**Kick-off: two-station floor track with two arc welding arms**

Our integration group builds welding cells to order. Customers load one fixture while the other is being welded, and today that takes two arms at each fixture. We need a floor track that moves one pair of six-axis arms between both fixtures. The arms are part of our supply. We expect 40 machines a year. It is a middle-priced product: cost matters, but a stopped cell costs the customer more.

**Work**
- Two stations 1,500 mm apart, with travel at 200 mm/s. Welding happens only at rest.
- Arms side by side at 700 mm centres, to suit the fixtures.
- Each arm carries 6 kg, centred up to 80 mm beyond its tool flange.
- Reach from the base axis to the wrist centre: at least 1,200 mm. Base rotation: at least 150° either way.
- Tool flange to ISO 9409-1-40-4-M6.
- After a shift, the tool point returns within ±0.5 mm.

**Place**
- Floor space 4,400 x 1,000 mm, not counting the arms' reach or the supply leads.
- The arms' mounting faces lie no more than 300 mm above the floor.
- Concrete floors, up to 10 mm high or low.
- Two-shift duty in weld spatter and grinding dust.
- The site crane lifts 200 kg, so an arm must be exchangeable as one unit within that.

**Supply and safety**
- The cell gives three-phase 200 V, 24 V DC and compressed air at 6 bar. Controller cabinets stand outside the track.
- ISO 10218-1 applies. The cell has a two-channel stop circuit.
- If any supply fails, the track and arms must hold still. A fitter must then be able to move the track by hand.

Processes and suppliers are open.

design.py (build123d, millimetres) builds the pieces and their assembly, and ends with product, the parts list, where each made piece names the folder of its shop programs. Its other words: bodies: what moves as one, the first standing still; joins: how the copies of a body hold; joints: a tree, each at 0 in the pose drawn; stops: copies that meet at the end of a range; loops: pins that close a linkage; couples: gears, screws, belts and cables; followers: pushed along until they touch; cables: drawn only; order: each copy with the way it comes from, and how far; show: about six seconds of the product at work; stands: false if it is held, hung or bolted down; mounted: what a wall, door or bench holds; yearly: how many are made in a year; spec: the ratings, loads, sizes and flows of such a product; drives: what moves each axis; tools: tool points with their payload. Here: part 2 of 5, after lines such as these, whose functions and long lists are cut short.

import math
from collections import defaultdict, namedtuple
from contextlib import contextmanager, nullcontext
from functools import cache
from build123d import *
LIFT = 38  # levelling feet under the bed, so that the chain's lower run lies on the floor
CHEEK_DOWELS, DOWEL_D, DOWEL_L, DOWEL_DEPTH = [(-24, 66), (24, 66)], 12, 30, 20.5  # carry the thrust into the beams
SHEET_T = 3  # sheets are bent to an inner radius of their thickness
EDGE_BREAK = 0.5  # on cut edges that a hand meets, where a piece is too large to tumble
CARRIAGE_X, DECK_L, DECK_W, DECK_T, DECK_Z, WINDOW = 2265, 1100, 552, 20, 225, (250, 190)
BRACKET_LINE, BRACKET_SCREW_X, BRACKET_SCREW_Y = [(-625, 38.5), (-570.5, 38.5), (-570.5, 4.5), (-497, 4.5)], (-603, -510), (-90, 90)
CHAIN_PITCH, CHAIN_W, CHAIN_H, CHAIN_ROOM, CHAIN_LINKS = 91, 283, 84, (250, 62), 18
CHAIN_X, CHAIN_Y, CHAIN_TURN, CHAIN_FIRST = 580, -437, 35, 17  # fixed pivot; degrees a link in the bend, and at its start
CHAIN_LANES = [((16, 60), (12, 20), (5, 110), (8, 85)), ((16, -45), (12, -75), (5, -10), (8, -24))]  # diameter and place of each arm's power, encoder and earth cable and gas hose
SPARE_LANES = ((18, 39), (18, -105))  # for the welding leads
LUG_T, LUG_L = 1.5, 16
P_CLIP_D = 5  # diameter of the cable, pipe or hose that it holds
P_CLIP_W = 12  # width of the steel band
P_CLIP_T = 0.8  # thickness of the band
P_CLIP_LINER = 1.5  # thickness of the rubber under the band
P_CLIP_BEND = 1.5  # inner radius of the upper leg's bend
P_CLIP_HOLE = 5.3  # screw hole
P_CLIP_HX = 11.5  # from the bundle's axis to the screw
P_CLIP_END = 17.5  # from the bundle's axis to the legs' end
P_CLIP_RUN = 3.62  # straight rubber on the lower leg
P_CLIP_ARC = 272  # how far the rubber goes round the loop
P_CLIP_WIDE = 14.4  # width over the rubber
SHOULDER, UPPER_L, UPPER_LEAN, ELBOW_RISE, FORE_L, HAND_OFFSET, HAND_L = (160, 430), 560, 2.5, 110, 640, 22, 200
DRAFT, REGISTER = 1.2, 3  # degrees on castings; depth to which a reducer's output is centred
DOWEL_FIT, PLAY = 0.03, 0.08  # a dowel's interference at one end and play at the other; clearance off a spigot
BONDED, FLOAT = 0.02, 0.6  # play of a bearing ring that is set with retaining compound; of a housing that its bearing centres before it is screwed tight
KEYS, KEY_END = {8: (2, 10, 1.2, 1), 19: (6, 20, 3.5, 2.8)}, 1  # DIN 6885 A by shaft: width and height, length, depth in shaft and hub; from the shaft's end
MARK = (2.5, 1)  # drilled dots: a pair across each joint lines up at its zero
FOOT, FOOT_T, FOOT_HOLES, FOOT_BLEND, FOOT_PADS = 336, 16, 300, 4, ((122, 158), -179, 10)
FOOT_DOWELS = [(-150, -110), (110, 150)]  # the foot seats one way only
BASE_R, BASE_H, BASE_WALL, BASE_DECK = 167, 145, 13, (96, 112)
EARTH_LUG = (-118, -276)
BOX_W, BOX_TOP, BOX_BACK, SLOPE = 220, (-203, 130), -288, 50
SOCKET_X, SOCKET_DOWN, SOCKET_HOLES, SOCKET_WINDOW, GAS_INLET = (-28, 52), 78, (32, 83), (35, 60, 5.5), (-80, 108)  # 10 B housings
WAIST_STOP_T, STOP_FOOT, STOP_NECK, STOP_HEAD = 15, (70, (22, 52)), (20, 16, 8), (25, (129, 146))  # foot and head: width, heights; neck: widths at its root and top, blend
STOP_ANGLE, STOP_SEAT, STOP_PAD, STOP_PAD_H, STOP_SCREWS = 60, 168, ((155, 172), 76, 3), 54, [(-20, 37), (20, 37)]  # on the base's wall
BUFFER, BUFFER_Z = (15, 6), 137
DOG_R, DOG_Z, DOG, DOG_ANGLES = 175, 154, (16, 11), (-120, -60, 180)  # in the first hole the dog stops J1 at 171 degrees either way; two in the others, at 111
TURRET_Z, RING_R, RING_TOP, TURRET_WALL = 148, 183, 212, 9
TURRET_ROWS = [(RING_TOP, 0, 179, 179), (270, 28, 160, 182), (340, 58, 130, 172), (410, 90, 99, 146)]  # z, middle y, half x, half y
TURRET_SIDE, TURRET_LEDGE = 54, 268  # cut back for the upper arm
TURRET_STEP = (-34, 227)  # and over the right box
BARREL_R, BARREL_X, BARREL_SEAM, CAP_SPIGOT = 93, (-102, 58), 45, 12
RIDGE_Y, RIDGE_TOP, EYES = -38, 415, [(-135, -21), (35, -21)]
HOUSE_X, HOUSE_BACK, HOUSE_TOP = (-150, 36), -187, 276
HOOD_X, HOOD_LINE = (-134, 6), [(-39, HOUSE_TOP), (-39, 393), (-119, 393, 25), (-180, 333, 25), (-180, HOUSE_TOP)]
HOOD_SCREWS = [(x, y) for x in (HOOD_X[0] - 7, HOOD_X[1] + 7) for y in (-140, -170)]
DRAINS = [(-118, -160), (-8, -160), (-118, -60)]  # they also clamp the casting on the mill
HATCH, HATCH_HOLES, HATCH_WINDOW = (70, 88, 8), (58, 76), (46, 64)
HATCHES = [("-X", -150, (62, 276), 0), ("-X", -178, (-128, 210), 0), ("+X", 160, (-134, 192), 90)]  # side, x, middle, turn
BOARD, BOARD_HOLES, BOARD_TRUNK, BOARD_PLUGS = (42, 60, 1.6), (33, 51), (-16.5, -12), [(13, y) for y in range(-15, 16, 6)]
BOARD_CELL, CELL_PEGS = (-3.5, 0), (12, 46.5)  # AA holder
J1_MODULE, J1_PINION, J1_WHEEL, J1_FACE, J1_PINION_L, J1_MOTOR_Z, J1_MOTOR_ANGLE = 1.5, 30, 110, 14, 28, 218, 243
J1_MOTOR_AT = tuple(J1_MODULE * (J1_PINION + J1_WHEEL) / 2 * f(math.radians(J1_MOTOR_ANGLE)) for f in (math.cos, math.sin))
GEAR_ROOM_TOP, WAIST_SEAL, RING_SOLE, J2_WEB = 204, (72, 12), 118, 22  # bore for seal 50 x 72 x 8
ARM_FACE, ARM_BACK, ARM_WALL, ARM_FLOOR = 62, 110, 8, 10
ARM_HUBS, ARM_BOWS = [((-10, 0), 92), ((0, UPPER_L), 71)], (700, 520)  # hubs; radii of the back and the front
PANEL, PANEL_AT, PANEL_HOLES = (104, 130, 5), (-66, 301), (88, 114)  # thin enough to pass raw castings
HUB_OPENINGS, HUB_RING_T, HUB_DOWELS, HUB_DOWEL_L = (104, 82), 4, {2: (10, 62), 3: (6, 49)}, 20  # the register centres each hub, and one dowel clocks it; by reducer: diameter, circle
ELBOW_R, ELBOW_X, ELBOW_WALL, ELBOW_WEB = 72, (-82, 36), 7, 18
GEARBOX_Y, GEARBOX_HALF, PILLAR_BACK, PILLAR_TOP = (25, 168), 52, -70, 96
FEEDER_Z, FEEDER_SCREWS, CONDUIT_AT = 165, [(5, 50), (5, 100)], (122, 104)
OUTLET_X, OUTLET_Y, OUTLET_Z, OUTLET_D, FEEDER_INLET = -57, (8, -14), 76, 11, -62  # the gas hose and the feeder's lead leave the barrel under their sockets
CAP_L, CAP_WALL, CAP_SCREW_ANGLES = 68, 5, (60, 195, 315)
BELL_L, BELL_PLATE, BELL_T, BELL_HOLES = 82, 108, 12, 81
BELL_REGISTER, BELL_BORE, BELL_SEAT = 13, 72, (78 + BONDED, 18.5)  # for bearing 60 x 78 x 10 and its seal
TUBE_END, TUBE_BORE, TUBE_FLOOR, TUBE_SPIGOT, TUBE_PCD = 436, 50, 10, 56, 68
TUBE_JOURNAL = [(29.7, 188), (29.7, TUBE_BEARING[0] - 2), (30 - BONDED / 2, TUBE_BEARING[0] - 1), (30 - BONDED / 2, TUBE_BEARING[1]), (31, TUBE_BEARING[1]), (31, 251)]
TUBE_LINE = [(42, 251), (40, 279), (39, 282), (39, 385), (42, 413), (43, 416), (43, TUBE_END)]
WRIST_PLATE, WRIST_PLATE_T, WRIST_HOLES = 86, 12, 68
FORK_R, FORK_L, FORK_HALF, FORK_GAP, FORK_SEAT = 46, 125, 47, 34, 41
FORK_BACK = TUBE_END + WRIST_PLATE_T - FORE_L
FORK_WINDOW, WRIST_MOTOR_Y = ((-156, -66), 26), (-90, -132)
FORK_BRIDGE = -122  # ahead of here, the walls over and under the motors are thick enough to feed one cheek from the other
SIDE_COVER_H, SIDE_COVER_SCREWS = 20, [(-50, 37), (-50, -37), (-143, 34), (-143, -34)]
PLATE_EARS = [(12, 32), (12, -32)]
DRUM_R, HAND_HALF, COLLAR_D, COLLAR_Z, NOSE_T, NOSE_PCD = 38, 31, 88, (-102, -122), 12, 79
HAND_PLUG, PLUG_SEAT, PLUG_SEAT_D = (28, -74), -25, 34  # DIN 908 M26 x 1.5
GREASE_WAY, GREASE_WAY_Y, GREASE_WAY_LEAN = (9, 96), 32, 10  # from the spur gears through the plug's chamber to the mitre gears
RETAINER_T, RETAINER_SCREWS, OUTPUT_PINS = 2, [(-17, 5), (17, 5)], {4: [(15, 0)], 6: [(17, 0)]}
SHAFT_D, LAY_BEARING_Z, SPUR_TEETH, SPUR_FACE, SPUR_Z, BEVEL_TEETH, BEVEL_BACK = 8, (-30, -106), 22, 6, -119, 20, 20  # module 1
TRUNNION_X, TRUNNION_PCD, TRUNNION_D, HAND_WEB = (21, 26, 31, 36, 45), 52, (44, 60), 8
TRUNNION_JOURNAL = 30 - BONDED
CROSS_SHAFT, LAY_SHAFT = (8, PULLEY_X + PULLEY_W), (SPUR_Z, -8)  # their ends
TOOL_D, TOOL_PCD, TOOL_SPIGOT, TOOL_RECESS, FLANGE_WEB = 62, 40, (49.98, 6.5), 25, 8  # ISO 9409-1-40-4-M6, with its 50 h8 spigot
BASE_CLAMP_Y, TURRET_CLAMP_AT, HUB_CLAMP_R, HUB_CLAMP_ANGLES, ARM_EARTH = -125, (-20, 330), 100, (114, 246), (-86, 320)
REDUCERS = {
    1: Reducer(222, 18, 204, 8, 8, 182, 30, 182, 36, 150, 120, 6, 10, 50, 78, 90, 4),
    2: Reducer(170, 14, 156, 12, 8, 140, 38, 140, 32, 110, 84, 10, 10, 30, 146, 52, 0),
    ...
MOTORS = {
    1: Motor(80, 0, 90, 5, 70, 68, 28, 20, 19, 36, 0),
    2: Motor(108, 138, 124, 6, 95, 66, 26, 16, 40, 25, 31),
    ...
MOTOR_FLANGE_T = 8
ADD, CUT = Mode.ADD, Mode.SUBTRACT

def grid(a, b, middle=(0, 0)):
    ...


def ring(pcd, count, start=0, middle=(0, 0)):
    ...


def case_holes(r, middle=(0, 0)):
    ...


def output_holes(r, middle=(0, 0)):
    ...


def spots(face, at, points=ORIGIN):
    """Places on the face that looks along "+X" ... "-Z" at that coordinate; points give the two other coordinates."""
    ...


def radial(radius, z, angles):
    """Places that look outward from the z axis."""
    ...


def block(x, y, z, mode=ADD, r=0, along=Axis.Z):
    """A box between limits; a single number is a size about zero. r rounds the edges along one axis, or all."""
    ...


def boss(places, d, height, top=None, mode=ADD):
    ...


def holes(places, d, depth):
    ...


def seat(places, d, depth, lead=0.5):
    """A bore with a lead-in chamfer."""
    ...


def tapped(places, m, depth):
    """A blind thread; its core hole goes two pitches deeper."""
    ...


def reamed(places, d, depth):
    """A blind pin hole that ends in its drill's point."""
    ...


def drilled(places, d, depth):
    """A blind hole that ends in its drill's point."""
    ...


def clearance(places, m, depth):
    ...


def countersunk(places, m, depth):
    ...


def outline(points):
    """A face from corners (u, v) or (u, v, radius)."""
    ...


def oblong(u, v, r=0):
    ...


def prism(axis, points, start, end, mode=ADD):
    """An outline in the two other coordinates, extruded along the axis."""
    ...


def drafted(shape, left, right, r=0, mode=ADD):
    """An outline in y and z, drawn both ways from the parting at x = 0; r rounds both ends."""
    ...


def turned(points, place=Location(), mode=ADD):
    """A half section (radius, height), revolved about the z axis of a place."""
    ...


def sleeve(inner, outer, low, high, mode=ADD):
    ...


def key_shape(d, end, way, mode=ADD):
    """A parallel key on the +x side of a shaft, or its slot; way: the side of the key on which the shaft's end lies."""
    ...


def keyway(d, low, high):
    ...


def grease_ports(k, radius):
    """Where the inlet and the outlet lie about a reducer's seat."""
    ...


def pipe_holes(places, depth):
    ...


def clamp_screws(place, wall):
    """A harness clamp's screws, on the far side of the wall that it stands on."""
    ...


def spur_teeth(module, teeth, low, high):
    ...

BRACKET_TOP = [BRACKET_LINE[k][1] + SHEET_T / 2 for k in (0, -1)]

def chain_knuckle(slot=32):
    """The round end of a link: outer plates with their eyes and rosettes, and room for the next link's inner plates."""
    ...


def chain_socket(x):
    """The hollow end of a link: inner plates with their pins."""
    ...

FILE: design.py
def make_chain_link():
    half = CHAIN_H / 2
    with BuildPart() as link:  # bends toward -z
        boss(spots("+Y", -CHAIN_W / 2), CHAIN_H, CHAIN_W)
        prism("Y", [(0, -half), (CHAIN_PITCH - 30, -half), (CHAIN_PITCH - 30, 0), (CHAIN_PITCH - 12, half), (0, half)], -CHAIN_W / 2, CHAIN_W / 2)
        chain_knuckle()
        chain_socket(CHAIN_PITCH)
        block(4 * CHAIN_PITCH, *CHAIN_ROOM, CUT)
        block((20, 28), 3, CHAIN_H - 2)  # divider between the two arms' lanes
    return link.part


def make_chain_fixed_end():
    half = CHAIN_H / 2
    with BuildPart() as end:
        prism("Y", [(-12, half), (-197, half), (-197, half - 14), (-140, -28), (-92, -half), (-30, -half), (-30, 0)], -CHAIN_W / 2, CHAIN_W / 2)
        chain_socket(0)
        block(6 * CHAIN_PITCH, *CHAIN_ROOM, CUT)
        for s, face in ((-1, "-Y"), (1, "+Y")):
            holes(spots(face, s * CHAIN_W / 2, [(-CHAIN_PITCH, 0)]), 26, 3)
        clearance(spots("+Z", half, [(-182, y) for y in BRACKET_SCREW_Y]), 8, 14)  # floor anchors
    return end.part


def make_strain_relief():
    with BuildPart() as clamp:
        block(12, CHAIN_ROOM[0], (-CHAIN_ROOM[1] / 2, 12))
        for d, lane in sum(CHAIN_LANES, SPARE_LANES):
            holes(spots("+X", 6, [(lane, 0)]), d, 12)
    return clamp.part


def make_earth_lug():
    with BuildPart() as lug:
        sleeve(5.3, 10, 0, LUG_T)
        block((4, 10), 4, (0, LUG_T))
        boss(spots("-X", LUG_L, [(0, 3.1)]), 6, 8)
    return lug.part


def make_p_clip_band():
    r, b = P_CLIP_D / 2 + P_CLIP_LINER + P_CLIP_T / 2, P_CLIP_BEND + P_CLIP_T / 2  # to the middle of the band: the loop, the upper leg's bend
    zl, zu = r + P_CLIP_T / 2, 1.5 * P_CLIP_T + 0.2
    fall = math.asin((zl - zu - b) / (r + b))
    xb = (r + b) * math.cos(fall)
    deg = math.degrees(fall)
    with BuildPart() as band:
        with BuildLine(Plane.XZ) as path:
            Line((P_CLIP_END, P_CLIP_T / 2), (0, P_CLIP_T / 2))
            CenterArc((0, zl), r, -90, -270 - deg)
            CenterArc((xb, zu + b), b, 180 - deg, 90 + deg)
            Line((xb, zu), (P_CLIP_END, zu))
        with BuildSketch(Plane(origin=(P_CLIP_END, 0, P_CLIP_T / 2), x_dir=(0, 1, 0), z_dir=(-1, 0, 0))):
            Rectangle(P_CLIP_W, P_CLIP_T)
        sweep(path=path.line)
        with Locations((P_CLIP_HX, 0)):
            Cylinder(P_CLIP_HOLE / 2, 10, mode=Mode.SUBTRACT)
        fillet(band.edges().filter_by(Axis.Z).group_by(Axis.X)[-1], 0.4 * P_CLIP_W)  # the legs' rounded ends
    return band.part


def make_p_clip_liner():
    r = P_CLIP_D / 2 + P_CLIP_LINER  # the band's inside
    zl = r + P_CLIP_T
    with BuildPart() as liner:
        with BuildSketch(Plane.YZ) as channel:  # a channel that grips the band's edges
            with Locations((0, (P_CLIP_T + P_CLIP_LINER - 0.8) / 2)):
                Rectangle(P_CLIP_WIDE, P_CLIP_T + P_CLIP_LINER + 0.8)
            with Locations((0, P_CLIP_T / 2)):
                Rectangle(P_CLIP_W + 0.1, P_CLIP_T + 0.1, mode=Mode.SUBTRACT)
            with Locations((0, -0.5)):
                Rectangle(P_CLIP_W - 4, 1.2, mode=Mode.SUBTRACT)
        extrude(amount=P_CLIP_RUN)
        revolve(channel.sketch, axis=Axis((0, 0, zl), (0, 1, 0)), revolution_arc=P_CLIP_ARC)
        split(bisect_by=Plane.XY)  # the screw presses the lips flat on the face below
    return liner.part


def chain_turns(travel=0):
    """The angle at each pivot when the carriage has gone so far toward the cylinder."""
    start = 1.5 - CHAIN_FIRST / CHAIN_TURN + travel / (2 * CHAIN_PITCH)
    return [CHAIN_TURN * max(min(k + 0.5, start + 180 / CHAIN_TURN) - max(k - 0.5, start), 0) for k in range(CHAIN_LINKS + 1)]


def chain_places():
    places = [Pos(CHAIN_X + CHAIN_PITCH, CHAIN_Y, CHAIN_H / 2) * Rot(0, 180, 0)]
    for turn in chain_turns():
        places.append(places[-1] * Pos(CHAIN_PITCH, 0, 0) * Rot(0, turn, 0))
    return places[1:]


def make_chain_moving_end():
    half, pivot = CHAIN_H / 2, chain_places()[-1].position
    x, sole, top = CARRIAGE_X + BRACKET_SCREW_X[0] - pivot.X, LIFT + DECK_Z + BRACKET_TOP[0] - pivot.Z, -CHAIN_ROOM[1] / 2
    with BuildPart() as end:
        boss(spots("+Y", -CHAIN_W / 2), CHAIN_H, CHAIN_W)
        prism("Y", [(0, -half), (60, sole), (x + 15, sole), (x + 15, -18), (36, 30), (0, 30)], -CHAIN_W / 2, CHAIN_W / 2)
        chain_knuckle(half + 1)  # this end pivots both ways
        block((-50, 60), *CHAIN_ROOM, CUT)
        block((26, 200), CHAIN_ROOM[0], (top, half), CUT)
        clearance(spots("+Z", top, [(x, y) for y in BRACKET_SCREW_Y]), 8, half)
    return end.part


# ================================================================ Arm: base
def on_slope(x, down):
    """A place on the base's sloping back."""
    return Pos(x, *BOX_TOP) * Rot(SLOPE, 0, 0) * Pos(0, -down, 0)


def base_body(wall, low, high):
    """The round body and the connector box; with a wall, the room inside them."""
    lean, back, top = math.tan(math.radians(DRAFT)), BOX_BACK + wall, BOX_TOP[1] - wall
    knee = BOX_TOP[0] + wall * math.tan(math.radians(SLOPE / 2))
    lip, half = top - (knee - back - 1) * math.tan(math.radians(SLOPE)), BOX_W / 2 - wall
    with BuildPart() as body:
        prism("X", [(-100, low), (back, low), (back + 1, lip, 3), (knee, top, 3), (-100, top)], -half - 1, half + 1)
        prism("Y", [(-half, low), (half, low), (half - lean * BASE_H, BASE_H), (lean * BASE_H - half, BASE_H)], BOX_BACK, 0, Mode.INTERSECT)
        if wall:
            boss(spots("+Z", high), 2 * BASE_R, BASE_H, mode=CUT)
        turned([(0, low), (BASE_R - wall, low), (BASE_R - wall - lean * high, high, wall / 2), (0, high)])
    return body.part


@cache
def base_skin():
    r = REDUCERS[1]
    with BuildPart() as skin:
        extrude(outline(oblong(FOOT, FOOT, 12)), FOOT_T, taper=3)
        add(base_body(0, 0, BASE_H))
        extrude(Pos(*EARTH_LUG) * outline(oblong((-9, 14), 18, 3)), FOOT_T, taper=3)
        turned([(0, 0), (BASE_R + FOOT_BLEND + 1, 0), (BASE_R + FOOT_BLEND, FOOT_T + 0.3), (BASE_R - 0.3, FOOT_T + 0.6, FOOT_BLEND), (BASE_R - 1, FOOT_T + 8), (0, FOOT_T + 8)])
        (near, far), edge, high = FOOT_PADS
        for span in ((near, far), (-far, -near)):  # datum pads
            extrude(outline(oblong(span, (edge, 20 - FOOT / 2), 3)), high, taper=3)
        extrude(Rot(0, 0, STOP_ANGLE) * outline(oblong(*STOP_PAD)), STOP_PAD_H, taper=DRAFT)
        well = BASE_R - BASE_WALL - 3
        turned([(0, BASE_DECK[1] + REGISTER), (r.outd / 2 + 8, BASE_DECK[1] + REGISTER), (r.outd / 2 + 12, BASE_DECK[1] - 2, 3), (well - 2, BASE_DECK[1] - 2, 6), (well, BASE_H + 1), (0, BASE_H + 1)], mode=CUT)
    return skin.part


WAIST_STOP_AT = Rot(0, 0, STOP_ANGLE) * spots("+X", STOP_SEAT)[0]
STOP_SEAT_Z = (STOP_FOOT[1][0] - 1, STOP_PAD_H + 1)
BASE_CLAMP = spots("-Z", BASE_DECK[0], [(0, BASE_CLAMP_Y)])[0], BASE_DECK[1] - 2 - BASE_DECK[0]


def make_arm_base():
    r = REDUCERS[1]
    with BuildPart() as base:
        add(base_skin())
        add(base_body(BASE_WALL, -4, BASE_DECK[0]), mode=CUT)
        seat(spots("+Z", BASE_DECK[1] + REGISTER), r.outd, REGISTER)
        holes(spots("+Z", BASE_DECK[1]), r.tube, 20)
        clearance(spots("+Z", BASE_DECK[1], output_holes(r)), r.om, 20)
        clearance(spots("+Z", FOOT_T, grid(FOOT_HOLES, FOOT_HOLES)), 16, FOOT_T)
        holes(spots("+Z", FOOT_T, FOOT_DOWELS), DOWEL_D + DOWEL_FIT, FOOT_T)
        holes(spots("+Z", FOOT_T, [EARTH_LUG]), 5, FOOT_T)
        for x in SOCKET_X:
            extrude(on_slope(x, SOCKET_DOWN) * outline(oblong(*SOCKET_WINDOW)), -BASE_WALL - 1, mode=CUT)
            holes([on_slope(x, SOCKET_DOWN) * p for p in spots("+Z", 0, grid(*SOCKET_HOLES))], 4, BASE_WALL + 1)
        holes([on_slope(*GAS_INLET)], 16, BASE_WALL + 1)
        extrude(WAIST_STOP_AT * outline(oblong(STOP_PAD[1], STOP_SEAT_Z)), WAIST_STOP_T, mode=CUT)
        holes([WAIST_STOP_AT * p for p in spots("+Z", 0, STOP_SCREWS)], 10, BASE_WALL + 4)
        countersunk(clamp_screws(*BASE_CLAMP), 5, BASE_CLAMP[1])
    return base.part


BUFFER_PLACES = [spots(face, s * STOP_HEAD[0] / 2, [(BUFFER_Z, DOG_R - STOP_SEAT)])[0] for s, face in ((-1, "-X"), (1, "+X"))]


def make_waist_stop():
    (foot, (sole, root)), (wide, slim, blend), (head, (chin, top)) = STOP_FOOT, STOP_NECK, STOP_HEAD
    side = [(foot / 2, sole, 3), (foot / 2, root, 3), (wide / 2, root, blend), (slim / 2, chin - blend, blend), (head / 2, chin, 1), (head / 2, top, 1)]
    with BuildPart() as stop:  # in a crash its neck bends and takes up the arm's energy, and it is then renewed
        prism("Z", side + [(-x, y, r) for x, y, r in side[::-1]], 0, WAIST_STOP_T)
        countersunk(spots("+Z", WAIST_STOP_T, STOP_SCREWS), 10, WAIST_STOP_T)
        holes(BUFFER_PLACES[:1], 5, head)
        drilled(spots("+Z", WAIST_STOP_T, [(0, top - 4)]), *MARK)
    return stop.part


def make_stop_dog():
    with BuildPart() as dog:
        sleeve(10.2, DOG[0], 0, DOG[1])
    return dog.part


# ================================================================ Arm: turret
def barrel(radius, left, right, middle=(0, 0), mode=ADD):
    """A cast cylinder along x, drawn both ways from the parting."""
    lean = math.tan(math.radians(DRAFT))
    turned([(0, left), (radius + lean * left, left), (radius, 0), (radius - lean * right, right), (0, right)], spots("+X", 0, [middle])[0], mode)


def turret_cone(wall):
    """Flows from the ring up and forward under the shoulder."""
    def half(s, z, y, a, b):
        ways = [Vector(way * s, -0.03, 0) * (a - wall) * math.pi / 6 for way in (1, -1)]
        return Edge.make_spline([(s * (a - wall) * v, y + (b - wall) * u, z) for u, v in ring(2, 12)[:7]], ways, parameters=list(range(7)), scale=False)

    sections = [Wire([half(s, *row) for s in (1, -1)]) for row in TURRET_ROWS]
    with BuildPart() as cone:
        add(Solid.make_loft(sections))
        if wall:
            block(400, 600, (TURRET_ROWS[-1][0] - wall - 2, 500), CUT)
        prism("Y", [(TURRET_SIDE - wall, 500), (TURRET_SIDE - wall, TURRET_LEDGE - wall, 6), (200, TURRET_LEDGE - wall - 6), (200, 500)], -300, 300, CUT)
        block((HOOD_X[0] - 1 - 30 * wall, HOOD_X[1] + 2 + 3 * wall), (-300, RIDGE_Y + wall), (HOUSE_TOP - wall - 4, 500), CUT)
        y, z = TURRET_STEP
        extrude(Plane.YZ.offset(TURRET_SIDE - wall) * outline(oblong((-300, y + wall), (z - wall, 400), 6)), 150, taper=-DRAFT, mode=CUT)
    return cone.part


def turret_boxes(w):
    """The motor house, the two side boxes and the pad of the front hatch."""
    low = TURRET_Z + 1
    drafted(oblong((HOUSE_BACK + w, RIDGE_Y + 4 + 3 * w), (low + w, HOUSE_TOP + 3 - 1.5 * w), 5), HOUSE_X[0] + w, HOUSE_X[1] - w, 3)
    drafted(oblong((-172 + w, -84 - w), (low + 8 + w, 263 - w), 5), HATCHES[1][1] + 1.5 * w, 10, 2)
    drafted(oblong((-184.5 + w, -56 - w), (low + 0.5 + w, 230 - w), 5), -10, HATCHES[2][1] - 1.5 * w, 2)
    drafted(oblong((20 + w, 104 - w), (225 + w, 327 - w), 5), HATCHES[0][1] + 1.5 * w, 10, 2)


def turret_neck(w):
    drafted([(150, 380), (150, 470), (96 + w, 496 - w / 2), (48 + w, 440 - w / 2, 90), (-8, 408 - w), (-8, 380)], BARREL_X[0] + 5 + w, 44 - w, 4)


@cache
def turret_skin():
    (left, y), (right, _) = EYES
    with BuildPart() as skin:
        turned([(0, TURRET_Z), (RING_R, TURRET_Z), (RING_R, RING_TOP - 3), (RING_R - 2, RING_TOP), (0, RING_TOP)])
        drafted(oblong(400, (TURRET_Z + 0.5, 300)), -200, 200, mode=Mode.INTERSECT)
        boss(spots("+Z", TURRET_Z), 2 * RING_SOLE, 10)
        add(turret_cone(0))
        boss(spots("-X", BARREL_X[0], [SHOULDER]), 2 * BARREL_R + 20, 40, 2 * BARREL_R + 24, CUT)  # room for the cap
        extrude(Plane.YZ.offset(-200) * outline(oblong((8, 200), (RING_TOP - 1, 400))), 200 + HATCHES[0][1] + 3, taper=3, mode=CUT)
        turret_boxes(0)
        turret_neck(0)
        barrel(BARREL_R, BARREL_X[0] - CAP_SPIGOT, BARREL_SEAM, SHOULDER)
        barrel(BARREL_R - 1.2, -10, BARREL_X[1], SHOULDER)
        prism("Z", [(left - 15, y - 14, 13), (0, RIDGE_Y - 0.5), (right + 15, y - 16, 13), (right + 15, y + 16, 13), (0, y + 17.5), (left - 15, y + 14, 13)], HOUSE_TOP - 10, RIDGE_TOP)
        top = SHOULDER[1] + BARREL_R
        drafted(oblong((132, 158), (top - 10, top + 4), 3), -8, 42)  # carries the zero mark
        drafted(oblong((137, 153), (top - 8, top + 14), 3), -4, 38)
        drafted(oblong((TURRET_STEP[0] - 20, TURRET_STEP[0] + 12), (TURRET_STEP[1] - 8, TURRET_STEP[1] + 27), 4), -10, 146, 2)  # boss in front of the right box
    return skin.part


J2_SEAT = ARM_FACE - REDUCERS[2].out
HATCH_PLACES = [spots(face, x, [at])[0] * Rot(0, 0, turn) for face, x, at, turn in HATCHES]
TURRET_PORTS = {1: [spots("-Z", TURRET_Z)[0] * p for p in grease_ports(1, RING_R)], 2: [spots("+X", J2_SEAT, [SHOULDER])[0] * p for p in grease_ports(2, BARREL_R)]}
DOG_PLACES = spots("-Z", DOG_Z, [ring(2 * DOG_R, 1, a)[0] for a in DOG_ANGLES])
TURRET_CLAMP = spots("+Y", RIDGE_Y + TURRET_WALL, [TURRET_CLAMP_AT])[0], TURRET_WALL + 0.8
MOTOR_PAD = [(v - MOTORS[1].frame / 2, v + MOTORS[1].frame / 2) for v in J1_MOTOR_AT]


@cache
def turret_room():
    w, r = TURRET_WALL, REDUCERS[1]
    with BuildPart() as room:
        turned([(0, TURRET_Z + 11), (RING_R - w - 1, TURRET_Z + 11, 5), (RING_R - w - 1, RING_TOP - 5), (RING_R - w - 2, RING_TOP), (0, RING_TOP)])
        add(turret_cone(w))
        block((-200, HATCHES[0][1] + 12), (0, 200), (RING_TOP - w - 1, 400), CUT)
        turret_boxes(w)
        turret_neck(w)
        boss(spots("+X", J2_SEAT - J2_WEB, [SHOULDER]), 2 * BARREL_R - 2, 80, mode=CUT)
        boss(spots("-X", BARREL_X[0] + w, [SHOULDER]), 2 * BARREL_R + 46, 50, mode=CUT)
        boss(spots("-X", J2_SEAT - J2_WEB, [SHOULDER]), 2 * BARREL_R - 19, 130)
        block((HOOD_X[0] + 6, HOOD_X[1] - 2), (-170, RIDGE_Y - 7), (240, HOUSE_TOP + 8), r=8)
        for place in HATCH_PLACES:
            extrude(place * outline(oblong(*HATCH_WINDOW, 3)), 16, both=True)
        turned([(0, 0), (116, 0), (116, 170), (r.body / 2 + 7, 180), (r.body / 2 + 7, GEAR_ROOM_TOP + 10, 8), (0, GEAR_ROOM_TOP + 10)], mode=CUT)  # the gear case
        block(*MOTOR_PAD, (GEAR_ROOM_TOP - 4, J1_MOTOR_Z), CUT, 8)
        boss(spots("-Z", RIDGE_TOP, EYES[1:]), 26, 30, mode=CUT)
        boss(spots("+Z", 0, [J1_MOTOR_AT]), 76, GEAR_ROOM_TOP, mode=CUT)
        holes(TURRET_PORTS[1], 18, RING_R - r.body / 2)  # metal for the grease ways and the dog's threads
        holes(DOG_PLACES, 24, 21)
    return room.part


@cache
def gear_room():
    with BuildPart() as room:
        turned([(0, TURRET_Z - 10), (REDUCERS[1].body / 2 - 2.5, TURRET_Z - 10), (REDUCERS[1].body / 2 - 2.5, GEAR_ROOM_TOP, 4), (0, GEAR_ROOM_TOP)])
        boss(spots("+Z", 174, [J1_MOTOR_AT]), 60, J1_MOTOR_Z - 168)
    return room.part


def cap_screws(radius):
    return radial(radius, CAP_SPIGOT / 2, CAP_SCREW_ANGLES)


def cap_spigot(place, radius):
    """The machined rim that a motor cap slides on, with its three threads."""
    turned(oblong((radius, radius + 8), (0, CAP_SPIGOT + 1)), place, CUT)
    holes([place * p for p in cap_screws(radius)], 4, 10)


SHOULDER_CAP = (spots("-X", BARREL_X[0], [SHOULDER])[0], BARREL_R - 4.5)
ELBOW_CAP = (spots("-X", ELBOW_X[0])[0], ELBOW_R - 4)


HOOD_SEAT = [(-160, -200), (-160, -130), (HOOD_X[0] - 0.5, -130), (HOOD_X[0] - 0.5, RIDGE_Y - 0.8), (HOOD_X[1] + 0.5, RIDGE_Y - 0.8), (HOOD_X[1] + 0.5, -130), (60, -130), (60, -200)]


def make_turret():
    r1, r2, motor = REDUCERS[1], REDUCERS[2], MOTORS[1]
    with BuildPart() as turret:
        add(turret_skin())
        prism("Z", HOOD_SEAT, HOUSE_TOP, RIDGE_TOP, CUT)
        add(turret_room(), mode=CUT)
        add(gear_room(), mode=CUT)
        seat(spots("-Z", TURRET_Z), r1.body, r1.depth + 1)
        seat(spots("-Z", GEAR_ROOM_TOP), *WAIST_SEAL)
        tapped(spots("-Z", TURRET_Z, case_holes(r1)), r1.m, 15)
        holes(spots("+Z", J1_MOTOR_Z, [J1_MOTOR_AT]), motor.spigot, 5)
        tapped(spots("+Z", J1_MOTOR_Z, ring(motor.pcd, 4, 45, J1_MOTOR_AT)), motor.m, 9.5)
        holes(spots("+X", BARREL_X[1], [SHOULDER]), r2.od + 2, BARREL_X[1] - J2_SEAT)
        seat(spots("+X", J2_SEAT, [SHOULDER]), r2.body, J2_WEB + 2)
        holes(spots("+X", J2_SEAT, case_holes(r2, SHOULDER)), r2.m, J2_WEB + 1)
        cap_spigot(*SHOULDER_CAP)
        chamfer(turret.faces().filter_by(Plane.XY).filter_by_position(Axis.Z, RIDGE_TOP - 0.1, RIDGE_TOP + 0.1).edges(), EDGE_BREAK)
        tapped(spots("+Z", RIDGE_TOP, EYES), 10, 20)
        tapped(spots("+Z", HOUSE_TOP, HOOD_SCREWS), 4, 9)
        tapped([place * p for place in HATCH_PLACES for p in spots("+Z", 0, grid(*HATCH_HOLES))], 4, 9.5)
        clearance(spots("-Z", TURRET_Z, DRAINS), 6, 20)
        pipe_holes(TURRET_PORTS[1], RING_R - r1.body / 2 + 4)
        pipe_holes(TURRET_PORTS[2], BARREL_R - r2.body / 2 + 1)
        boss(DOG_PLACES, DOG[0] + 1, DOG_Z - TURRET_Z, mode=CUT)
        tapped(DOG_PLACES, 10, 16)
        countersunk(clamp_screws(*TURRET_CLAMP), 5, TURRET_CLAMP[1])
        drilled(radial(RING_R, TURRET_Z + 8, [STOP_ANGLE]) + spots("+Z", SHOULDER[1] + BARREL_R + 13.4, [(32, 145)]), *MARK)
    return turret.part


def make_motor_hood():
    (left, right), wall = HOOD_X, 3
    with BuildPart() as hood:
        prism("X", HOOD_LINE, left, right)
        fillet([e for e in hood.edges().filter_by(Axis.X, reverse=True) if e.center().Z > HOUSE_TOP + 1 and e.center().Y < HOOD_LINE[0][0] - 1], 10)
        offset(amount=-wall, openings=hood.faces().sort_by(Axis.Z)[0])
        for x in (left - 13, right - 1):
            block((x, x + 14), (-177, -133), (HOUSE_TOP, HOUSE_TOP + 5))
        clearance(spots("+Z", HOUSE_TOP + 5, HOOD_SCREWS), 4, 5)
    return hood.part


def make_hatch():
    wide, high, thick = HATCH
    with BuildPart() as hatch:
        block(wide, high, (0, thick), r=5)
        chamfer(hatch.faces().sort_by(Axis.Z)[-1].edges(), 1)
        block(*HATCH_WINDOW, (0, thick - 3), CUT, 3)
        boss(spots("-Z", thick - 3, grid(*BOARD_HOLES)), 7, thick)  # carry the battery board in the left box
        holes(spots("-Z", -3, grid(*BOARD_HOLES)), 2.3, 9)
        countersunk(spots("+Z", thick, grid(*HATCH_HOLES)), 4, thick)
    return hatch.part


def make_battery_board():
    with BuildPart() as board:
        block(*BOARD[:2], (0, BOARD[2]))
        holes(spots("+Z", BOARD[2], grid(*BOARD_HOLES)), 3.2, BOARD[2])
        holes(spots("+Z", BOARD[2], grid(*CELL_PEGS, BOARD_CELL)[::3]), 2.6, BOARD[2])
    return board.part


def motor_cap(radius):
    bore, outer = radius + 0.3, radius + CAP_WALL
    with BuildPart() as cap:
        turned([(bore + 0.6, 0), (outer, 0), (outer, CAP_L, 2), (0, CAP_L), (0, CAP_L - 3), (outer - 3, CAP_L - 3, 2), (outer - 3, CAP_SPIGOT + 5), (bore, CAP_SPIGOT + 1), (bore, 0.6)])
        countersunk(cap_screws(outer + 0.1), 4, CAP_WALL + 1)
    return cap.part


def make_shoulder_cap():
    return motor_cap(SHOULDER_CAP[1])


def make_elbow_cap():
    return motor_cap(ELBOW_CAP[1])


WHEEL_SCREWS, WHEEL_PILOT = ring(75, 4, 45), 60


def make_centre_gear():
    with BuildPart() as gear:
        spur_teeth(J1_MODULE, J1_WHEEL, 0, J1_FACE)
        seat(spots("-Z", 0), WHEEL_PILOT, J1_FACE)
        clearance(spots("+Z", J1_FACE, WHEEL_SCREWS), 6, J1_FACE)
    return gear.part


def pinion(module, teeth, face, hub, length, bore, m):
    with BuildPart() as gear:
        spur_teeth(module, teeth, 0, face)
        boss(spots("+Z", face), hub, length - face)
        boss(spots("+Z", face), hub + 1.6, 0.8, hub)
        seat(spots("+Z", length), bore, length, 0.3)
        keyway(bore, 0, length)
        holes(radial(hub / 2, (face + length) / 2, [0]), m, hub / 2)  # the set screw bears on the key
    return gear.part


def make_waist_pinion():
    return pinion(J1_MODULE, J1_PINION, J1_FACE, 34, J1_PINION_L, MOTORS[1].shaft, 6)


def make_hand_gear():
    return pinion(1, SPUR_TEETH, SPUR_FACE, 15, 12, SHAFT_D, 3)


# ================================================================ Arm: upper arm
def bow(inset):
    """Two hubs joined by a bulging back and a hollow front, all tangent."""
    (a, ra), (b, rb) = ((Vector(*c), r) for c, r in ARM_HUBS)
    span, along = (b - a).length, (b - a).normalized()
    across, arcs = Vector(along.Y, -along.X), []
    for radius, s in zip(ARM_BOWS, (-1, 1)):
        da, db = radius + s * ra, radius + s * rb
        run = (da * da - db * db + span * span) / (2 * span)
        centre = a + along * run + across * math.sqrt(da * da - run * run)
        arcs.append([centre + (p - centre).normalized() * (radius + s * inset) for p in (a, (a + b) / 2, b)])
    back, front = arcs
    sides = [front, (front[2], b + along * (rb - inset), back[2]), back[::-1], (back[0], a - along * (ra - inset), front[0])]
    return Face(Wire([Edge.make_three_point_arc(*s) for s in sides]))


def bow_body(wall, radius):
    body = Solid.extrude_taper(bow(wall), (0, 0, ARM_BACK - ARM_FACE - 2 * wall), DRAFT)
    return Plane.YZ.offset(ARM_FACE + wall) * body.fillet(radius, body.faces().sort_by(Axis.Z)[-1].edges())


ARM_JOINTS = [((0, 0), REDUCERS[2], HUB_OPENINGS[0]), ((0, UPPER_L), REDUCERS[3], HUB_OPENINGS[1])]
HUB_WAYS = [spots("+X", 0, [at])[0] * Rot(0, 0, angle) for (at, _, _), angle in zip(ARM_JOINTS, HUB_CLAMP_ANGLES)]  # x: the way that the harness leaves each hub
HUB_CLAMPS = [way * Pos(HUB_CLAMP_R, 0, ARM_BACK - ARM_WALL) * Rot(180, 0, 90) for way in HUB_WAYS]
ARM_LUG = spots("-X", ARM_BACK - ARM_WALL, [ARM_EARTH])[0] * Rot(0, 0, 90)
ARM_MARKS = [(-12, 124), (-4, 470)]  # on the first and the last pad
ARM_PADS = [((-17, 132), (52, 22), 0, 3), ((-62, 112), (42, 18), 30, 4), ((-12, 470), (46, 22), 0, 5)]  # zero marks: place, size, angle, height; low enough to pass raw castings


@cache
def upper_arm_skin():
    with BuildPart() as skin:
        add(bow_body(0, 14))
        for at, r, _ in ARM_JOINTS:
            boss(spots("-X", ARM_FACE, [at]), r.outd + 18, 3, r.outd + 14)
        for at, size, angle, high in ARM_PADS:
            pad = Solid.extrude_taper(outline(oblong(*size, 6)), (0, 0, high), 8)
            add(spots("-X", ARM_FACE, [at])[0] * Rot(0, 0, -angle) * pad)
    return skin.part


@cache
def upper_arm_room():
    with BuildPart() as room:
        add(bow_body(ARM_WALL, 7))
        for at, _, opening in ARM_JOINTS:
            boss(spots("+X", ARM_FACE, [at]), opening + 22, ARM_FLOOR, opening - 2, CUT)
            boss(spots("+X", ARM_BACK - ARM_WALL - 5, [at]), opening, ARM_WALL + 6)
        prism("X", oblong(*[(c - h / 2 + 9, c + h / 2 - 9) for c, h in zip(PANEL_AT, PANEL_HOLES)], 10), ARM_FACE - 1, ARM_FACE + ARM_WALL + 1)
    return room.part


def hub_screws(opening, at=(0, 0)):
    return ring(opening + 14, 3, 90, at)


def hub_dowel(k, at=(0, 0)):
    return ring(HUB_DOWELS[k][1], 1, 90, at)

def make_upper_arm():
    with BuildPart() as arm:
        add(upper_arm_skin())
        side = arm.faces().filter_by(Plane.YZ).filter_by_position(Axis.X, ARM_FACE - 0.1, ARM_FACE + 0.1).sort_by(SortBy.AREA)[-1]
        chamfer(side.outer_wire().edges(), EDGE_BREAK)  # along the parting line
        add(upper_arm_room(), mode=CUT)
        for k, (at, r, opening) in enumerate(ARM_JOINTS, 2):
            holes(spots("-X", ARM_FACE, hub_dowel(k, at)), HUB_DOWELS[k][0] - DOWEL_FIT, ARM_FLOOR + 1)
            seat(spots("-X", ARM_FACE - 3, [at]), r.outd, REGISTER)
            holes(spots("-X", ARM_FACE, [at]), r.tube + 10, ARM_FLOOR + 1)
            clearance(spots("-X", ARM_FACE, output_holes(r, at)), r.om, ARM_FLOOR + 1)
            holes(spots("+X", ARM_BACK, hub_screws(opening, at)), 4, ARM_WALL + 1)
        holes(spots("-X", ARM_FACE, grid(*PANEL_HOLES, PANEL_AT)), 4, ARM_WALL + 1)
        holes(spots("+X", ARM_BACK, [ARM_EARTH]), 5, ARM_WALL + 1)
        for place, at, pad in zip(HUB_CLAMPS, ARM_MARKS, ARM_PADS[::2]):
            countersunk(clamp_screws(place, ARM_WALL), 5, ARM_WALL + 1)
            drilled(spots("-X", ARM_FACE - pad[3], [at]), *MARK)
    return arm.part


def pressure_ring(k):
    """Spreads the screws' force over a hub's milled floor, and shuts its dowel in."""
    _, r, opening = ARM_JOINTS[k - 2]
    with BuildPart() as disc:
        sleeve(r.tube + 14, opening - 2, 0, HUB_RING_T)
        clearance(spots("+Z", HUB_RING_T, output_holes(r)), r.om, HUB_RING_T)
    return disc.part


def make_shoulder_pressure_ring():
    return pressure_ring(2)


def make_elbow_pressure_ring():
    return pressure_ring(3)


def make_arm_panel():
    with BuildPart() as panel:
        block(*PANEL[:2], (0, PANEL[2]), r=4)
        countersunk(spots("+Z", PANEL[2], grid(*PANEL_HOLES)), 4, PANEL[2])
    return panel.part


def hub_cover(opening):
    with BuildPart() as disc:
        boss(spots("+Z", 0), opening + 28, SHEET_T)
        clearance(spots("+Z", SHEET_T, hub_screws(opening)), 4, SHEET_T)
    return disc.part


def make_shoulder_hub_cover():
    return hub_cover(HUB_OPENINGS[0])


def make_elbow_hub_cover():
    return hub_cover(HUB_OPENINGS[1])


# ================================================================ Arm: elbow and forearm
def elbow_shapes(w):
    half, (back, front) = GEARBOX_HALF - w, GEARBOX_Y
    drafted(oblong((back + w, front - 16 if w else front + 3), (ELBOW_RISE - half, ELBOW_RISE + half), 0), -half, half)
    drafted([(134 - 1.5 * w, 70), (52 - w, -42 + w), (-30 + w, 0), (-30 + w, PILLAR_TOP - w, 5), (60, PILLAR_TOP - w)], w - 46, 32 - w, 3)


@cache
def elbow_skin():
    with BuildPart() as skin:
        elbow_shapes(0)
        for x, z in grid(2 * GEARBOX_HALF, 2 * GEARBOX_HALF, (0, ELBOW_RISE)):  # bevelled edges of the box
            prism("Y", ring(12, 4, 0, (x, z)), GEARBOX_Y[0] - 1, GEARBOX_Y[1] + 4, CUT)
        barrel(ELBOW_R, ELBOW_X[0] - CAP_SPIGOT, ELBOW_X[1])
        drafted([(-20, -10), (PILLAR_BACK, -10), (PILLAR_BACK, PILLAR_TOP - 2, 8), (-20, PILLAR_TOP - 2)], -27, 27, 5)
        drafted(oblong((36, 114), (150, FEEDER_Z + 2), 0), -14, 24)
        boss(spots("-X", 4 - GEARBOX_HALF, [CONDUIT_AT]), 20, 12, 16)  # conduit boss
        drafted(oblong((113, 131), (56, 104), 2), -GEARBOX_HALF - 7, 5)
        drafted(oblong((OUTLET_Y[1] - 13, OUTLET_Y[0] + 13), (ELBOW_R - 12, OUTLET_Z + 3), 4), OUTLET_X - 14, 5, 3)  # pad of the two grommets
    return skin.part


@cache
def elbow_room():
    with BuildPart() as room:
        elbow_shapes(ELBOW_WALL)
        block(38, (PILLAR_BACK + 8, 0), (10, PILLAR_TOP - 10), r=4, along=Axis.X)
        boss(spots("+X", ELBOW_X[1] - ELBOW_WEB), 2 * ELBOW_R - 4, 40, mode=CUT)
        boss(spots("-X", ELBOW_X[1] - ELBOW_WEB), 2 * ELBOW_R - 18, 116)
    return room.part


ELBOW_PORTS = [spots("+X", ELBOW_X[1])[0] * p for p in grease_ports(3, ELBOW_R)]
OUTLETS = spots("+Z", OUTLET_Z, [(OUTLET_X, y) for y in OUTLET_Y])


def make_elbow_housing():
    r3, r4, axis = REDUCERS[3], REDUCERS[4], (0, ELBOW_RISE)
    with BuildPart() as housing:
        add(elbow_skin())
        add(elbow_room(), mode=CUT)
        block(200, (GEARBOX_Y[1], 200), 400, CUT)
        block(200, 400, (FEEDER_Z, 200), CUT)
        holes(spots("+X", GEARBOX_HALF + 1), r3.od + 2, GEARBOX_HALF + 1 - ELBOW_X[1])
        seat(spots("+X", ELBOW_X[1]), r3.body, ELBOW_WEB + 1)
        tapped(spots("+X", ELBOW_X[1], case_holes(r3)), r3.m, 15)
        cap_spigot(*ELBOW_CAP)
        seat(spots("+Y", GEARBOX_Y[1], [axis]), r4.body, ELBOW_WEB + 2)
        tapped(spots("+Y", GEARBOX_Y[1], case_holes(r4, axis)), r4.m, 11)
        holes(spots("+Y", GEARBOX_Y[1], grid(BELL_HOLES, BELL_HOLES, axis)), 6, 17)
        holes(spots("+Z", FEEDER_Z, FEEDER_SCREWS), 6, 12)
        boss(OUTLETS, OUTLET_D + 7, 4, mode=CUT)
        holes(OUTLETS, OUTLET_D, 20)
        pipe_holes(ELBOW_PORTS, ELBOW_R - r3.body / 2 + 1)
        drilled(spots("-Z", 0.6 - ELBOW_R, [(ELBOW_X[1] - 5, 0)]), *MARK)
    return housing.part


@cache
def bell_skin():
    with BuildPart() as skin:
        extrude(outline(oblong(BELL_PLATE, BELL_PLATE, 10)), BELL_T, taper=2)
        turned([(0, BELL_T - 1), (52.5, BELL_T - 1), (52.5, BELL_T - 0.2), (49, BELL_T + 0.3, 3), (47, 24), (42, 40), (41.5, BELL_L - 26), (0, BELL_L - 26)])
        turned([(0, BELL_T), (45.5, BELL_T), (44, BELL_L), (0, BELL_L)])
        for angle in range(0, 360, 60):  # ribs
            loft([Rot(0, 0, angle) * Pos(0, 0, z) * outline(oblong((30, reach), wide, 2.5)) for z, reach, wide in ((BELL_T, 53, 14), (BELL_L - 8, 45, 8))])
    return skin.part


def make_bearing_bell():
    with BuildPart() as bell:
        add(bell_skin())
        seat(spots("-Z", 0), REDUCERS[4].od + FLOAT, BELL_REGISTER)
        holes(spots("-Z", 0), BELL_BORE, BELL_L)
        seat(spots("+Z", BELL_L), *BELL_SEAT)
        clearance(spots("+Z", BELL_T, grid(BELL_HOLES, BELL_HOLES)), 6, BELL_T)
        drilled(radial(44.2, BELL_L - 4, [90]), *MARK)
    return bell.part


def make_forearm_tube():
    r, root, lip = REDUCERS[4], TUBE_JOURNAL[0][1], (TUBE_SPIGOT - PLAY) / 2
    with BuildPart() as tube:
        turned([(0, root - 3), (29.2, root - 3), (TUBE_JOURNAL[0][0], root - 2.5), *TUBE_JOURNAL[1:], *TUBE_LINE,
                (lip, TUBE_END), (lip, TUBE_END + 2.5), (lip - 0.5, TUBE_END + 3), (0, TUBE_END + 3)])
        seat(spots("-Z", root - 3), r.outd, REGISTER, 0.3)
        holes(spots("+Z", TUBE_END + 3), TUBE_BORE, TUBE_END + 3 - root - TUBE_FLOOR)
        holes(spots("-Z", root), 20, TUBE_FLOOR)
        clearance(spots("-Z", root, output_holes(r)), r.om, TUBE_FLOOR)
        holes(spots("-Z", root, OUTPUT_PINS[4]), 4 - DOWEL_FIT, TUBE_FLOOR)  # its pin lines the screws up
        drilled(radial(TUBE_LINE[0][0], TUBE_LINE[0][1] + 4, [90]), *MARK)
        tapped(spots("+Z", TUBE_END, ring(TUBE_PCD, 4)), 5, 12)
    return tube.part


def make_wrist_plate():
    with BuildPart() as plate:
        block(WRIST_PLATE, WRIST_PLATE, (0, WRIST_PLATE_T), r=14)
        seat(spots("-Z", 0), TUBE_SPIGOT, WRIST_PLATE_T)
        countersunk(spots("+Z", WRIST_PLATE_T, ring(TUBE_PCD, 4)), 5, WRIST_PLATE_T)
        clearance(spots("+Z", WRIST_PLATE_T, grid(WRIST_HOLES, WRIST_HOLES)), 5, WRIST_PLATE_T)
    return plate.part


# ================================================================ Arm: wrist
def stadium(radius):
    with BuildSketch(mode=Mode.PRIVATE) as shape:
        with Locations((-FORK_L / 2, 0)):
            SlotCenterToCenter(FORK_L, 2 * radius)
    return shape.face()


@cache
def fork_skin():
    half = WRIST_PLATE / 2
    with BuildPart() as skin:
        drafted(stadium(FORK_R + 1), -FORK_HALF - 2, FORK_HALF + 2)
        drafted(oblong((FORK_BACK + 4, -FORK_L - 14), 2 * half + 2, 4), -31, 31, 3)
        drafted(oblong((FORK_BACK - 3, FORK_BACK + 13), 2 * half, 0), -half, half)
        for corner in grid(WRIST_PLATE, WRIST_PLATE):
            prism("Y", ring(18, 4, 0, corner), FORK_BACK - 4, FORK_BACK + 14, CUT)
    return skin.part


@cache
def fork_rooms():
    """The gap between the cheeks, and the motors' room."""
    span, half = FORK_WINDOW
    with BuildPart() as gap:
        prism("X", [(60, -56), (60, 56), (-104, 56), (-100, 33, 6), (-60, 31, 12), (-60, -31, 12), (-100, -33, 6), (-104, -56)], -FORK_GAP, FORK_GAP)
    with BuildPart() as room:
        block(2 * FORK_HALF + 6, span, 2 * half, r=4, along=Axis.X)
        block(54, (FORK_BACK + 12, FORK_BRIDGE), 74, r=5, along=Axis.X)
        boss(spots("+Y", FORK_BACK - 5), TUBE_BORE, 20)
    return gap.part, room.part


def make_wrist_fork():
    r = REDUCERS[5]
    with BuildPart() as fork:
        add(fork_skin())
        block(2 * FORK_HALF, (FORK_BACK, 100), 200, Mode.INTERSECT)
        add(list(fork_rooms()), mode=CUT)
        for s, face, y in zip((-1, 1), ("-X", "+X"), WRIST_MOTOR_Y):
            holes(spots(face, s * FORK_HALF), r.od + 1, FORK_HALF - FORK_SEAT)
            seat(spots(face, s * FORK_SEAT), r.top, 8)
            holes(spots(face, s * FORK_SEAT, case_holes(r)), r.m, 8)
            tapped(spots(face, s * FORK_HALF, SIDE_COVER_SCREWS + [(y + u, v) for u, v in PLATE_EARS]), 3, 8)
        holes(spots("-Y", FORK_BACK, grid(WRIST_HOLES, WRIST_HOLES)), 5, 14)
        drilled(spots("+Y", FORK_R + 0.3, [(FORK_GAP + 3.5, 0)]), *MARK)
    return fork.part


def make_wrist_cover():
    def dish(wall):
        steps = ((0, FORK_R), (6 - wall / 2, FORK_R), (SIDE_COVER_H - wall, 26 + wall / 2))
        return Solid.make_loft([Pos(0, 0, z) * stadium(r - wall).outer_wire() for z, r in steps], True)

    with BuildPart() as cover:
        add(dish(0))
        add(dish(2.5).cut(*[Solid.make_cylinder(6.5, SIDE_COVER_H, Plane((*p, 0))) for p in SIDE_COVER_SCREWS]), mode=CUT)
        holes(spots("+Z", SIDE_COVER_H, SIDE_COVER_SCREWS), 9, SIDE_COVER_H - 4)
        clearance(spots("+Z", 4, SIDE_COVER_SCREWS), 3, 4)
    return cover.part


WRIST_MOTOR_SCREWS = ring(MOTORS[5].pcd, 2, 45)


def make_motor_plate():
    (x, y), _ = PLATE_EARS
    with BuildPart() as plate:  # its slots tension the belt
        block((-22, 22), 44, (0, SHEET_T), r=2)
        block((x - 8, x + 8), 2 * y + 10, (0, SHEET_T), r=2)
        holes(spots("+Z", SHEET_T), MOTORS[5].spigot + 0.3, SHEET_T)
        countersunk(spots("+Z", SHEET_T, WRIST_MOTOR_SCREWS), 3, SHEET_T)
        with BuildSketch():
            with Locations(*PLATE_EARS):
                SlotOverall(6.4, 3.4)
        extrude(amount=SHEET_T, mode=CUT)
    return plate.part


@cache
def hand_skin():
    top, bottom = COLLAR_Z
    with BuildPart() as skin:
        barrel(DRUM_R, -HAND_HALF, HAND_HALF)
        drafted([(HAND_OFFSET - 35, 0), (34, 10), (HAND_OFFSET + 35, -48, 40), (HAND_OFFSET + 35, top - 8), (HAND_OFFSET - 35, top - 8)], 1 - HAND_HALF, HAND_HALF - 1, 9)
        turned([(0, top + 4), (COLLAR_D / 2 - 4, top), (COLLAR_D / 2, top - 4), (COLLAR_D / 2, bottom), (0, bottom)], Pos(0, HAND_OFFSET, 0))
    return skin.part


J5_OUTPUT_X = REDUCERS[5].out - REDUCERS[5].ft - FORK_SEAT
NOSE_SCREWS, GEAR_BORE = ring(NOSE_PCD, 4, 45), 70
LAY_BORE = [(19 + BONDED, LAY_BEARING_Z[1] + 6), (17, LAY_BEARING_Z[0] - 1), (16 + BONDED, -10)]  # bearing 698, relief, bearing 688
GREASE_WAY_AT = Pos(0, GREASE_WAY_Y, LAY_BEARING_Z[1]) * Rot(180 + GREASE_WAY_LEAN, 0, 0) * Pos(0, 0, 1)


def make_hand():
    r, below = REDUCERS[5], [(0, HAND_OFFSET)]
    with BuildPart() as hand:
        add(hand_skin())
        holes(spots("-X", -HAND_HALF), r.top + 2, HAND_HALF + J5_OUTPUT_X - 3)
        seat(spots("-X", J5_OUTPUT_X - 3), r.outd, REGISTER)
        clearance(spots("-X", J5_OUTPUT_X, output_holes(r)), r.om, 9)
        holes(spots("+X", HAND_HALF), TRUNNION_D[1] + 1, HAND_HALF - TRUNNION_X[1])
        seat(spots("+X", TRUNNION_X[1]), TRUNNION_D[0], TRUNNION_X[1] - J5_OUTPUT_X - HAND_WEB)
        tapped(spots("+X", TRUNNION_X[1], ring(TRUNNION_PCD, 4, 45)), 3, 8)
        seat(spots("-Z", COLLAR_Z[1], below), GEAR_BORE, LAY_BEARING_Z[1] - COLLAR_Z[1])
        for d, up_to in LAY_BORE:
            seat(spots("-Z", LAY_BEARING_Z[1]), d, up_to - LAY_BEARING_Z[1])
        boss(spots("+Z", LAY_BORE[1][1]), LAY_BORE[1][0], 0.3, LAY_BORE[1][0] - 1, CUT)  # the drill's point leads the upper bearing in
        tapped(spots("-Z", COLLAR_Z[1], [(x, y + HAND_OFFSET) for x, y in NOSE_SCREWS]), 4, 10)
        tapped(spots("-Z", LAY_BEARING_Z[1], RETAINER_SCREWS), 3, 8)
        holes(spots("-X", -HAND_HALF, [HAND_PLUG]), PLUG_SEAT_D, HAND_HALF + PLUG_SEAT)
        holes(spots("-X", PLUG_SEAT, [HAND_PLUG]), 26, 17)  # M26 x 1.5
        holes(spots("-X", PLUG_SEAT, [HAND_PLUG]), 24.5, 38)  # grease chamber
        drilled([GREASE_WAY_AT], *GREASE_WAY)
        drilled(spots("+Y", DRUM_R - 0.3, [(HAND_HALF - 9, 0)]), *MARK)
    return hand.part


def make_wrist_trunnion():
    (a, b, c, d, e), spigot, rim = TRUNNION_X, (TRUNNION_D[0] - PLAY) / 2, TRUNNION_D[1] / 2
    with BuildPart() as trunnion:  # journal for bearing 30 x 42 x 7; two bearings 688 inside
        turned([(7, a), (spigot - 0.5, a), (spigot, a + 0.5), (spigot, b), (rim, b), (rim, c), (16.5, c), (16.5, d), (TRUNNION_JOURNAL / 2, d), (TRUNNION_JOURNAL / 2, e - 0.5), (14.5, e), (7, e)])
        seat(spots("-Z", a) + spots("+Z", e), 16 + BONDED, 5, 0.3)
        countersunk(spots("+Z", c, ring(TRUNNION_PCD, 4, 45)), 3, c - b)
    return trunnion.part


def make_bearing_cap():
    r, start, spigot = REDUCERS[5], TRUNNION_X[3], (REDUCERS[5].top - FLOAT) / 2
    with BuildPart() as cap:
        turned([(21.5, start - 1), (spigot - 0.5, start - 1), (spigot, start - 0.5), (spigot, FORK_SEAT), (r.od / 2, FORK_SEAT), (r.od / 2, FORK_SEAT + r.ft),
                (19.5, FORK_SEAT + r.ft), (19.5, start + 7.5), (21 + BONDED / 2, start + 7.5), (21 + BONDED / 2, start - 0.5)])
        clearance(spots("+Z", FORK_SEAT + r.ft, case_holes(r)), r.m, r.ft)
    return cap.part


def shaft(ends, collar):
    r, (start, end) = SHAFT_D / 2, ends
    with BuildPart() as bar:
        turned([(0, start), (r - 0.4, start), (r, start + 0.4), (r, collar[0]), (r + 1, collar[0]), (r + 1, collar[1]), (r, collar[1]), (r, end - 0.4), (r - 0.4, end), (0, end)])
        key_shape(SHAFT_D, start, -1, CUT)
        key_shape(SHAFT_D, end, 1, CUT)
    return bar.part


def make_gear_spacer():
    with BuildPart() as spacer:  # sets the lower mitre gear's distance from its bearing
        sleeve(SHAFT_D + 0.1, 10.5, 0, -BEVEL_BACK - LAY_BEARING_Z[0] - 5)
    return spacer.part


def make_bearing_retainer():
    with BuildPart() as plate:  # takes the mitre gears' thrust on the lay shaft's lower bearing
        prism("Z", [(-23, 12, 3), (-23, 0, 3), (-7, -11.5, 3), (7, -11.5, 3), (23, 0, 3), (23, 12, 3)], 0, RETAINER_T)
        holes(spots("+Z", RETAINER_T), 16.5, RETAINER_T)
        clearance(spots("+Z", RETAINER_T, RETAINER_SCREWS), 3, RETAINER_T)
    return plate.part


def make_cross_shaft():
    return shaft(CROSS_SHAFT, (BEVEL_BACK, TRUNNION_X[0]))


def make_lay_shaft():
    return shaft(LAY_SHAFT, (LAY_BEARING_Z[1] + 6, LAY_BEARING_Z[0]))


def make_nose_ring():
    r = REDUCERS[6]
    with BuildPart() as nose:
        turned([(r.body / 2, -2), (GEAR_BORE / 2 - 0.5, -2), ((GEAR_BORE - PLAY) / 2, -1.5), ((GEAR_BORE - PLAY) / 2, 0), (COLLAR_D / 2, 0), (COLLAR_D / 2, NOSE_T - 0.5),
                (COLLAR_D / 2 - 0.5, NOSE_T), (r.body / 2 + 0.5, NOSE_T), (r.body / 2, NOSE_T - 0.5)])
        clearance(spots("+Z", NOSE_T, NOSE_SCREWS), 4, NOSE_T)
        tapped(spots("+Z", NOSE_T, case_holes(r)), r.m, 8)
        drilled(radial(COLLAR_D / 2, NOSE_T - 4, [0]), *MARK)
    return nose.part


FLANGE_L = HAND_L + COLLAR_Z[1] - NOSE_T - REDUCERS[6].out


def make_tool_flange():
    r, half, spigot, neck = REDUCERS[6], TOOL_D / 2, TOOL_SPIGOT[0] / 2, FLANGE_L - TOOL_SPIGOT[1]
    with BuildPart() as flange:
        turned([(0, -3), (half + 2, -3), (half + 2, 10), (half, 12), (half, 22), (half - 1, 22), (half - 1, neck - 1), (half - 2, neck),
                (spigot, neck), (spigot, FLANGE_L - 0.5), (spigot - 0.5, FLANGE_L), (0, FLANGE_L)])
        drilled(radial(half + 2, 3, [0]), *MARK)
        seat(spots("-Z", -3), r.outd, REGISTER)
        seat(spots("+Z", FLANGE_L), TOOL_RECESS, FLANGE_L - FLANGE_WEB)
        holes(spots("+Z", FLANGE_WEB), 7, FLANGE_WEB)
        clearance(spots("+Z", FLANGE_WEB, output_holes(r)), r.om, FLANGE_WEB)
        tapped(spots("+Z", FLANGE_L, ring(TOOL_PCD, 4, 45)), 6, 10)
        reamed(spots("+Z", FLANGE_L, ring(TOOL_PCD, 1, 90)), 6.006, 8)  # 6 H7, drawn at its middle
        reamed(spots("-Z", 0, OUTPUT_PINS[6]), 4 - DOWEL_FIT, 6.5)  # its pin carries the torque
    return flange.part


# ================================================================ Bought parts of the arm
def reducer_case(k):
    r = REDUCERS[k]
    body, rim, top = ((d - PLAY) / 2 for d in (r.body, r.od, r.top))
    with BuildPart() as case:
        turned([(r.shaft / 2 + 0.05, -r.depth), (body - 0.6, -r.depth), (body, 0.6 - r.depth), (body, 0), (rim, 0), (rim, r.ft), (top, r.ft),
                (top, r.out - 4.6), (top - 0.6, r.out - 4), (r.outd / 2, r.out - 4), (r.outd / 2, 2), (r.shaft / 2 + 0.05, 2)])
        clearance(spots("+Z", r.ft, case_holes(r)), r.m, r.ft)
        if not r.stub:
            m = MOTORS[k]
            holes(spots("-Z", -r.depth), m.spigot, 4)
            holes(spots("-Z", -r.depth, ring(m.pcd, 4, 45)), m.m, 14)
        if k in (2, 3):
            holes(grease_ports(k, r.body / 2), 5, (r.body - r.shaft) / 2 + 1)
    return case.part


def reducer_output(k):
    r = REDUCERS[k]
    with BuildPart() as disc:
        turned([(0, 2.1), ((r.outd - PLAY) / 2, 2.1), ((r.outd - PLAY) / 2, r.out - 0.5), (r.outd / 2 - 0.5, r.out), (0, r.out)])
        holes(spots("+Z", r.out, output_holes(r)), r.om, 2.5 * r.om)
        if k in OUTPUT_PINS:
            holes(spots("+Z", r.out, OUTPUT_PINS[k]), 4 + DOWEL_FIT, 7)
        if k in HUB_DOWELS:
            holes(spots("+Z", r.out, hub_dowel(k)), HUB_DOWELS[k][0] + DOWEL_FIT, HUB_DOWEL_L - ARM_FLOOR + 1.5)
        if r.tube:  # keeps the cables off the spinning shaft
            boss(spots("+Z", -r.tube_l), r.tube, r.tube_l + 3)
            holes(spots("+Z", r.out), r.tube - 2, r.out + r.tube_l)
    return disc.part


def reducer_input(k):
    r = REDUCERS[k]
    with BuildPart() as shaft:
        if r.stub:
            sleeve(r.tube and r.tube + 2, r.shaft, -r.depth - r.stub, 2)
            if r.shaft in KEYS:
                key_shape(r.shaft, -r.depth - r.stub, -1)
        else:  # keyed socket for the motor's shaft
            m = MOTORS[k]
            sleeve(m.shaft, r.shaft, 4 - r.depth, 2)
            block((0, m.shaft / 2 + 1.6), 5, (-r.depth, 2), CUT)
        if k == 1:
            sleeve(r.tube + 2, WHEEL_PILOT, -r.depth - r.stub - 8, 0)
            holes(spots("-Z", -r.depth - r.stub, WHEEL_SCREWS), 6, 14)
    return shaft.part


def motor_shell(m, low, high):
    if m.bore:
        sleeve(0, m.frame, low, high)
    else:
        block(m.frame, m.frame, (low, high), r=3)
        boss(spots("+Z", low, ring(m.pcd + 3 * m.m, 4, 45)), 5.2 * m.m, min(high, -MOTOR_FLANGE_T) - low, mode=CUT)
